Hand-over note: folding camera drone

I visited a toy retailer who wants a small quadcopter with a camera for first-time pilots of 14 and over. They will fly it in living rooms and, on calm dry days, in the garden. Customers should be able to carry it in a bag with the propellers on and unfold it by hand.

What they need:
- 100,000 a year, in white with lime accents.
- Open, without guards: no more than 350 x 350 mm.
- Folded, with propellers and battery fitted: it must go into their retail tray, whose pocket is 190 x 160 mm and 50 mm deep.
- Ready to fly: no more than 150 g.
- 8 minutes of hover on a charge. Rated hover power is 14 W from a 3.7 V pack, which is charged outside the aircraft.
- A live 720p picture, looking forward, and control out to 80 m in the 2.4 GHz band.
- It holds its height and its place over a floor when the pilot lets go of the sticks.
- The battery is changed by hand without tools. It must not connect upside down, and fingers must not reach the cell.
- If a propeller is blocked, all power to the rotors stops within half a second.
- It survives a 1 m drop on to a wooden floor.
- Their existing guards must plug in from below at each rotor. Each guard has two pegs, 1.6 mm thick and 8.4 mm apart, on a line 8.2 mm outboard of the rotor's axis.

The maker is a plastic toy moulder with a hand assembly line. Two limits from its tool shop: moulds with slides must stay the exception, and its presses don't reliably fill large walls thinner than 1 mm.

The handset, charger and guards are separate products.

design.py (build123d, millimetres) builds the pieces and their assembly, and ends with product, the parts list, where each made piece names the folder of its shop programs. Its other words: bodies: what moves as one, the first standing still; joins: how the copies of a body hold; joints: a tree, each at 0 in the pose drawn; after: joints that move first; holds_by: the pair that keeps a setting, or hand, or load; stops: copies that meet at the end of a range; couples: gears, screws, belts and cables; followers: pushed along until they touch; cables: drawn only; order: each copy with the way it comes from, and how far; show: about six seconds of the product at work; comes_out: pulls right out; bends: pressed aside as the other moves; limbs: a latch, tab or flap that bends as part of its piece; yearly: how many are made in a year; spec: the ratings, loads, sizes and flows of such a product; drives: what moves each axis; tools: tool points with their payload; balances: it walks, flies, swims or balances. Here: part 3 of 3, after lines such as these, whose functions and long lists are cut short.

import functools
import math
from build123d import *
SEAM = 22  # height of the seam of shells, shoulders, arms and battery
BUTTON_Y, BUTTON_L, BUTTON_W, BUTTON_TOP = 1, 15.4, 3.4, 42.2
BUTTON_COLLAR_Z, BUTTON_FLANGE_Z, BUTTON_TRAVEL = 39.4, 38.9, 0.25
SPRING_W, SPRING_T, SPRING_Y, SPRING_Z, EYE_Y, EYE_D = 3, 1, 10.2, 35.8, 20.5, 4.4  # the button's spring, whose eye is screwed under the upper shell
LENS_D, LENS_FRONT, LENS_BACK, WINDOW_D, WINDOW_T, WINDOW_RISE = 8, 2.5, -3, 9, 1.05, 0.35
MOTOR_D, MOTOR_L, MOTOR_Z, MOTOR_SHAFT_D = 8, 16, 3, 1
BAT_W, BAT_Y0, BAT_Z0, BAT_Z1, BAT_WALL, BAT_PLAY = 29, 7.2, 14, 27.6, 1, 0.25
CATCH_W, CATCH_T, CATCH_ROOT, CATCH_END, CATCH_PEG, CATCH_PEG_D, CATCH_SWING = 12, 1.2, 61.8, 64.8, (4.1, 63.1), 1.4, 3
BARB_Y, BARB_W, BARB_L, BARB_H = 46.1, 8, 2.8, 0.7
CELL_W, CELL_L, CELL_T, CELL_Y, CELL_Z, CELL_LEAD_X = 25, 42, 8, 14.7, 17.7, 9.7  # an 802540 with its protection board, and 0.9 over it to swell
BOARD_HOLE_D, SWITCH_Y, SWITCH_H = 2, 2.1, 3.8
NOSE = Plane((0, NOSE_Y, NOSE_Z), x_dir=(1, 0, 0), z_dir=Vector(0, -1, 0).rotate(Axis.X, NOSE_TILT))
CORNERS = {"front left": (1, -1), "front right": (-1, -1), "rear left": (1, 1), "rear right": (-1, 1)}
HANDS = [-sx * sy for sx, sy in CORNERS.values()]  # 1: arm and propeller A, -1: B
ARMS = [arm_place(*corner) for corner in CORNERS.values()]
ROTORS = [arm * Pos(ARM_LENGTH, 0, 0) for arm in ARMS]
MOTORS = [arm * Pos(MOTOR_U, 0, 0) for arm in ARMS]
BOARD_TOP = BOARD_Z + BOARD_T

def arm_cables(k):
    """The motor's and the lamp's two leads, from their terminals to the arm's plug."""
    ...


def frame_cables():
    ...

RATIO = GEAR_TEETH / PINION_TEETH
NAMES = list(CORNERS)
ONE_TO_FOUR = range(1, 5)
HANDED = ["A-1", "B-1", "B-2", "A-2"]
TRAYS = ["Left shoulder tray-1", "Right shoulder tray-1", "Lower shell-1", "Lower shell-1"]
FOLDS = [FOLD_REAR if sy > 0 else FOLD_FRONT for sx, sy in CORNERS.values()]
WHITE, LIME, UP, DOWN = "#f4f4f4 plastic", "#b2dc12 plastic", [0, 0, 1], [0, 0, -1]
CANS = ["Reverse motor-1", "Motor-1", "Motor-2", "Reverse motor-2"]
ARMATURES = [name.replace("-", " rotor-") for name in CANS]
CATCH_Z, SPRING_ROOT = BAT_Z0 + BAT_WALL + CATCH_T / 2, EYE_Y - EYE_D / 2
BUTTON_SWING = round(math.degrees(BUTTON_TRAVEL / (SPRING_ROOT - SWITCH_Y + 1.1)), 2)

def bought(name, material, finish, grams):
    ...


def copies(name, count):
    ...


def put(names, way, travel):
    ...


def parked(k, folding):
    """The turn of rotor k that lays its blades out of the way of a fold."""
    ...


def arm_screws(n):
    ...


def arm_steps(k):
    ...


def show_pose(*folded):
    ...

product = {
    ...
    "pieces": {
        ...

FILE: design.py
        "Flow sensor": bought("optical flow sensor module with flat cable", "ABS", "black plastic", 0.5),
        "Wi-Fi module": bought("Wi-Fi video module 2.4 GHz, 3.7 V 0.3 A", "FR4", "#1f4fa0 plastic", 2.4),
        "Cell": bought("lithium polymer cell 802540, 3.7 V 500 mAh 20C, with protection board and thermistor", "aluminium", "aluminium", 12.5),
        "Foam pad": bought("self-adhesive open-cell foam pad 5 x 5 x 3", "foam", "black foam", 0.01),
        "Battery socket": bought("blade socket, 2 poles, 10 A", "PA6", "black plastic", 0.6),
        "Battery plug": bought("blade plug for surface mounting, 2 poles, 10 A", "PA6", "black plastic", 0.8),
        "Power switch": bought("tactile switch 4.5 x 4.5 x 3.8, 1.6 N", "PA6", "black plastic", 0.1),
        "Switch plunger": bought("tactile switch 4.5 x 4.5 x 3.8, 1.6 N", "PA6", "black plastic", 0.02),
        "Arm socket": bought("JST PH socket S4B-PH-SM4-TB, 2 A", "PA6", "#e8e0c8 plastic", 0.35),
        "Arm plug": bought("JST PH plug PHR-4, 2 A", "PA6", "white plastic", 0.2),
        "Link socket": bought("JST SH socket SM04B-SRSS-TB, 1 A", "PA6", "#e8e0c8 plastic", 0.08),
        "Link plug": bought("JST SH plug SHR-04V-S-B, 1 A", "PA6", "white plastic", 0.05),
        "Shell screw": {"bought": "TAPPING 1.7x8"}, "Pivot screw": {"bought": "TAPPING 1.7x10"}, "Cover screw": {"bought": "TAPPING 1.7x6"},
        "Propeller screw": {"bought": "TAPPING 1.7x5"}, "Board screw": {"bought": "TAPPING 1.7x5"}, "Box screw": {"bought": "TAPPING 1.7x5"},
        "Tray screw": {"bought": "TAPPING 1.7x5"}, "Button screw": {"bought": "TAPPING 1.7x5"}, "Arm screw": {"bought": "TAPPING 1.4x4"},
    },
    "bodies": {
        "frame": ["Lower shell-1"],
        "plunger": ["Switch plunger-1"],
        "battery": ["Battery case-1", "Battery lid-1", "Battery catch-1", "Cell-1", "Battery socket-1"],
        **{f"{name} arm": [f"Arm bottom {hand}", f"Arm top {hand}", f"Foot-{n}", f"Detent spring-{n}", f"Lamp lens-{n}", f"Lamp board-{n}",
                           CANS[n - 1], f"Bush-{n}", f"Bush-{n + 4}", *arm_screws(n)]
           for n, name, hand in zip(ONE_TO_FOUR, NAMES, HANDED)},
        **{f"{name} propeller": [f"Rotor shaft-{n}", f"Main gear-{n}", f"Drive sleeve-{n}", f"Propeller {hand}", f"Propeller screw-{n}", f"Cap-{n}"] for n, name, hand in zip(ONE_TO_FOUR, NAMES, HANDED)},
        **{f"{name} armature": [ARMATURES[n - 1], f"Pinion-{n}"] for n, name in zip(ONE_TO_FOUR, NAMES)},
    },
    "joins": [
        ["Camera-1", "Nose bezel-1", "glue"], ["Lens window-1", "Nose bezel-1", "glue"], ["Flow sensor-1", "Lower shell-1", "glue"],
        ["Wi-Fi module-1", "Wi-Fi box-1", "glue"], ["Cell-1", "Battery case-1", "glue"],  # both on double-sided tape
        ["Battery case-1", "Battery catch-1", "stake"],
        ["Battery lid-1", "Battery case-1", "weld"],  # by ultrasound
        ["Foam pad-1", "Receiver board-1", "glue"], ["Power switch-1", "Receiver board-1", "solder"], ["Link socket-1", "Receiver board-1", "solder"], ["Battery plug-1", "Receiver board-1", "solder"],
        *[[f"Arm socket-{n}", "Receiver board-1", "solder"] for n in ONE_TO_FOUR],
        ["Link plug-1", "Link socket-1", "press"], *[[f"Arm plug-{n}", f"Arm socket-{n}", "press"] for n in ONE_TO_FOUR],  # friction locks, pulled by hand
        *[join for n, hand in zip(ONE_TO_FOUR, HANDED) for join in (
            [f"Bush-{n}", f"Arm bottom {hand}", "press"], [f"Bush-{n + 4}", f"Arm top {hand}", "press"], [CANS[n - 1], f"Arm bottom {hand}", "press"],
            [f"Pinion-{n}", ARMATURES[n - 1], "press"], [f"Main gear-{n}", f"Rotor shaft-{n}", "press"], [f"Drive sleeve-{n}", f"Rotor shaft-{n}", "press"],  # on knurls, drawn plain
            [f"Cap-{n}", f"Propeller {hand}", "press"], [f"Foot-{n}", f"Arm bottom {hand}", "press"])],  # each also springs behind a ring
    ],
    "joints": [
        *[joint for k, name in enumerate(NAMES) for joint in (
            {"name": f"{name} fold", "type": "hinge", "on": "frame", "moves": f"{name} arm", "at": list((ARMS[k] * Pos(0, 0, SEAM)).position), "axis": [0, 0, HANDS[k]], "range": [0, FOLDS[k]],
             "holds_by": [f"Detent spring-{k + 1}", TRAYS[k]], "after": {f"{name} rotor": parked(k, True), f"{NAMES[(k + 2) % 4]} rotor": parked((k + 2) % 4, False)}},
            {"name": f"{name} rotor", "type": "hinge", "on": f"{name} arm", "moves": f"{name} propeller", "at": list((ROTORS[k] * Pos(0, 0, SEAM)).position), "axis": [0, 0, -HANDS[k]]},
            {"name": f"{name} motor", "type": "hinge", "on": f"{name} arm", "moves": f"{name} armature", "at": list((MOTORS[k] * Pos(0, 0, MOTOR_Z + MOTOR_L / 2)).position), "axis": [0, 0, -HANDS[k]]})],
        {"name": "switch", "type": "slide", "on": "frame", "moves": "plunger", "at": [0, SWITCH_Y, BOARD_TOP + 2], "axis": DOWN, "range": [0, BUTTON_TRAVEL], "holds_by": ["Switch plunger-1", "Power switch-1"]},
        {"name": "battery", "type": "slide", "on": "frame", "moves": "battery", "at": [0, CELL_Y + CELL_L / 2, SEAM], "axis": [0, 1, 0], "range": [0, 50], "comes_out": True,
         "after": {"catch": CATCH_SWING}, "holds_by": ["Battery catch-1", "Lower shell-1"]},
    ],
    "limbs": [
        {"name": "catch", "of": "Battery catch-1", "box": [[-CATCH_W, BARB_Y - BARB_L - 1, BAT_Z0 - 2], [CATCH_W, CATCH_ROOT, CELL_Z]], "at": [0, CATCH_ROOT, CATCH_Z], "axis": [-1, 0, 0], "range": [0, CATCH_SWING]},
        {"name": "power", "of": "Power button-1", "box": [[-BUTTON_W, BUTTON_Y - BUTTON_L, BOARD_TOP], [BUTTON_W, SPRING_ROOT, BUTTON_TOP + 1]],
         "at": [0, SPRING_ROOT, SPRING_Z - SPRING_T / 2], "axis": [1, 0, 0], "range": [0, BUTTON_SWING]},
    ],
    "stops": [
        *[{"joint": f"{name} fold", "at": at, "between": [f"Arm bottom {HANDED[k]}", TRAYS[k]]} for k, name in enumerate(NAMES) for at in (0, FOLDS[k])],
        {"joint": "switch", "at": BUTTON_TRAVEL, "between": ["Switch plunger-1", "Power switch-1"]},
        {"joint": "battery", "at": 0, "between": ["Battery socket-1", "Battery plug-1"]},
    ],
    "followers": [{"joint": "switch", "between": ["Switch plunger-1", "power"], "toward": -1}],
    "bends": [[f"Detent spring-{n}", tray] for n, tray in zip(ONE_TO_FOUR, TRAYS)],
    "couples": [{"follows": f"{name} motor", "drive": f"{name} rotor", "ratio": -RATIO, "between": [f"Pinion-{n}", f"Main gear-{n}"]} for n, name in zip(ONE_TO_FOUR, NAMES)],
    # each motor gives 0.9 mN m at 1.2 A, in hover, and 1.4 mN m at 1.8 A, where its rotor makes 4300 rpm; the gears pass on 90%
    "drives": [{"joint": f"{name} rotor", "by": [CANS[k], ARMATURES[k]], "rated": 0.0048, "peak": 0.0075, "speed": 25800, "brake": False} for k, name in enumerate(NAMES)],
    "tools": [{"on": "Camera-1", "at": list(NOSE.from_local_coords((0, 0, LENS_FRONT))), "payload_kg": 0}],
    # Rails. VBAT: the cell, 3.7 V, 3.8 A in hover and 7.6 A at most, through the blade connector J1 on the board and the 10 A fuse F1.
    #   +3V0: regulator U2, 40 mA, for processor, radio, inertial sensor and barometer. VWIFI: VBAT through Q6, 0.3 A.
    # Motors 1 to 4: low-side switches Q1 to Q4 with flywheel diodes, pins 2 and 3 of J2 to J5. A blocked motor would draw 4.6 A, so each switch has a shunt,
    #   R18 to R21, that the processor reads in every pulse: it holds the motor to 1.8 A, and stops all four if one stays at that limit on a short pulse for 0.3 s.
    # Lamps: Q5, pins 1 and 4 of the same plugs, 13 mA each. There are no brakes or encoders.
    # Wi-Fi module: VWIFI and a serial pair on J6; the camera and the flow sensor hang on it by flat cables, drawn as their supply and return cores
    # Power button: SW1 on the processor's wake-up pin; it switches all four motors and the Wi-Fi rail off. Two 31 mm wire aerials.
    "cables": [*(c for k in range(4) for c in arm_cables(k)), *frame_cables()],
    "order": [
        {"put": ["Lower shell-1"]}, put(TRAYS[:2], UP, 15), put(copies("Tray screw", 4), UP, 18),
        put(["Flow sensor-1", "Wi-Fi box-1"], UP, 20), put(copies("Box screw", 2), UP, 18), put("Wi-Fi module-1", UP, 15),
        put("Baffle-1", UP, 18),
        {"group": "receiver", "steps": [{"put": ["Receiver board-1"]}, put([*copies("Arm socket", 4), "Foam pad-1"], UP, 5), put(["Power switch-1", "Switch plunger-1"], UP, 5), put(["Link socket-1", "Battery plug-1"], DOWN, 5)]},
        put("@receiver", UP, 15), put(copies("Board screw", 4), UP, 12), put("Link plug-1", (0, -1, 0), 8),
        *[step for k in range(4) for step in (*arm_steps(k), put(f"@arm {k + 1}", UP, 30), put(f"Arm plug-{k + 1}", (0, CORNERS[NAMES[k]][1], 0), 8))],
        {"group": "nose", "steps": [{"put": ["Nose bezel-1"]}, put("Camera-1", -NOSE.z_dir, 10), put("Lens window-1", NOSE.z_dir, 5)]}, put("@nose", NOSE.y_dir, 22),
        {"group": "top", "steps": [{"put": ["Upper shell-1"]}, put("Power button-1", DOWN, 22), put("Shoulder cover-1", DOWN, 20), put([*copies("Cover screw", 2), "Button screw-1"], DOWN, 18)]},
        put("@top", UP, 25),
        put(copies("Shell screw", 18) + copies("Pivot screw", 4), DOWN, 18),
        put([f"Propeller {hand}" for hand in HANDED], UP, 15), put(copies("Propeller screw", 4), UP, 12), put(copies("Cap", 4), UP, 8),
        {"group": "pack", "steps": [{"put": ["Battery case-1"]}, put("Battery catch-1", UP, 12), put(["Cell-1", "Battery socket-1"], UP, 10), put("Battery lid-1", UP, 10)]}, put("@pack", (0, 1, 0), 62),
    ],
    "show": [
        {"move": {"power": BUTTON_SWING}, "seconds": 0.2}, {"move": {"power": 0}, "light": True, "seconds": 0.2},
        {"move": show_pose(), "seconds": 2.6, "steady": True},
        *({"move": show_pose(*folded), "seconds": 0.8} for folded in ([-1], [-1, 1], [-1], [])),
    ],
    "spec": {"grams": 110, "volts": 3.7, "watts": 14, "run_hours": 0.13, "size": [None, None, 50]},
}
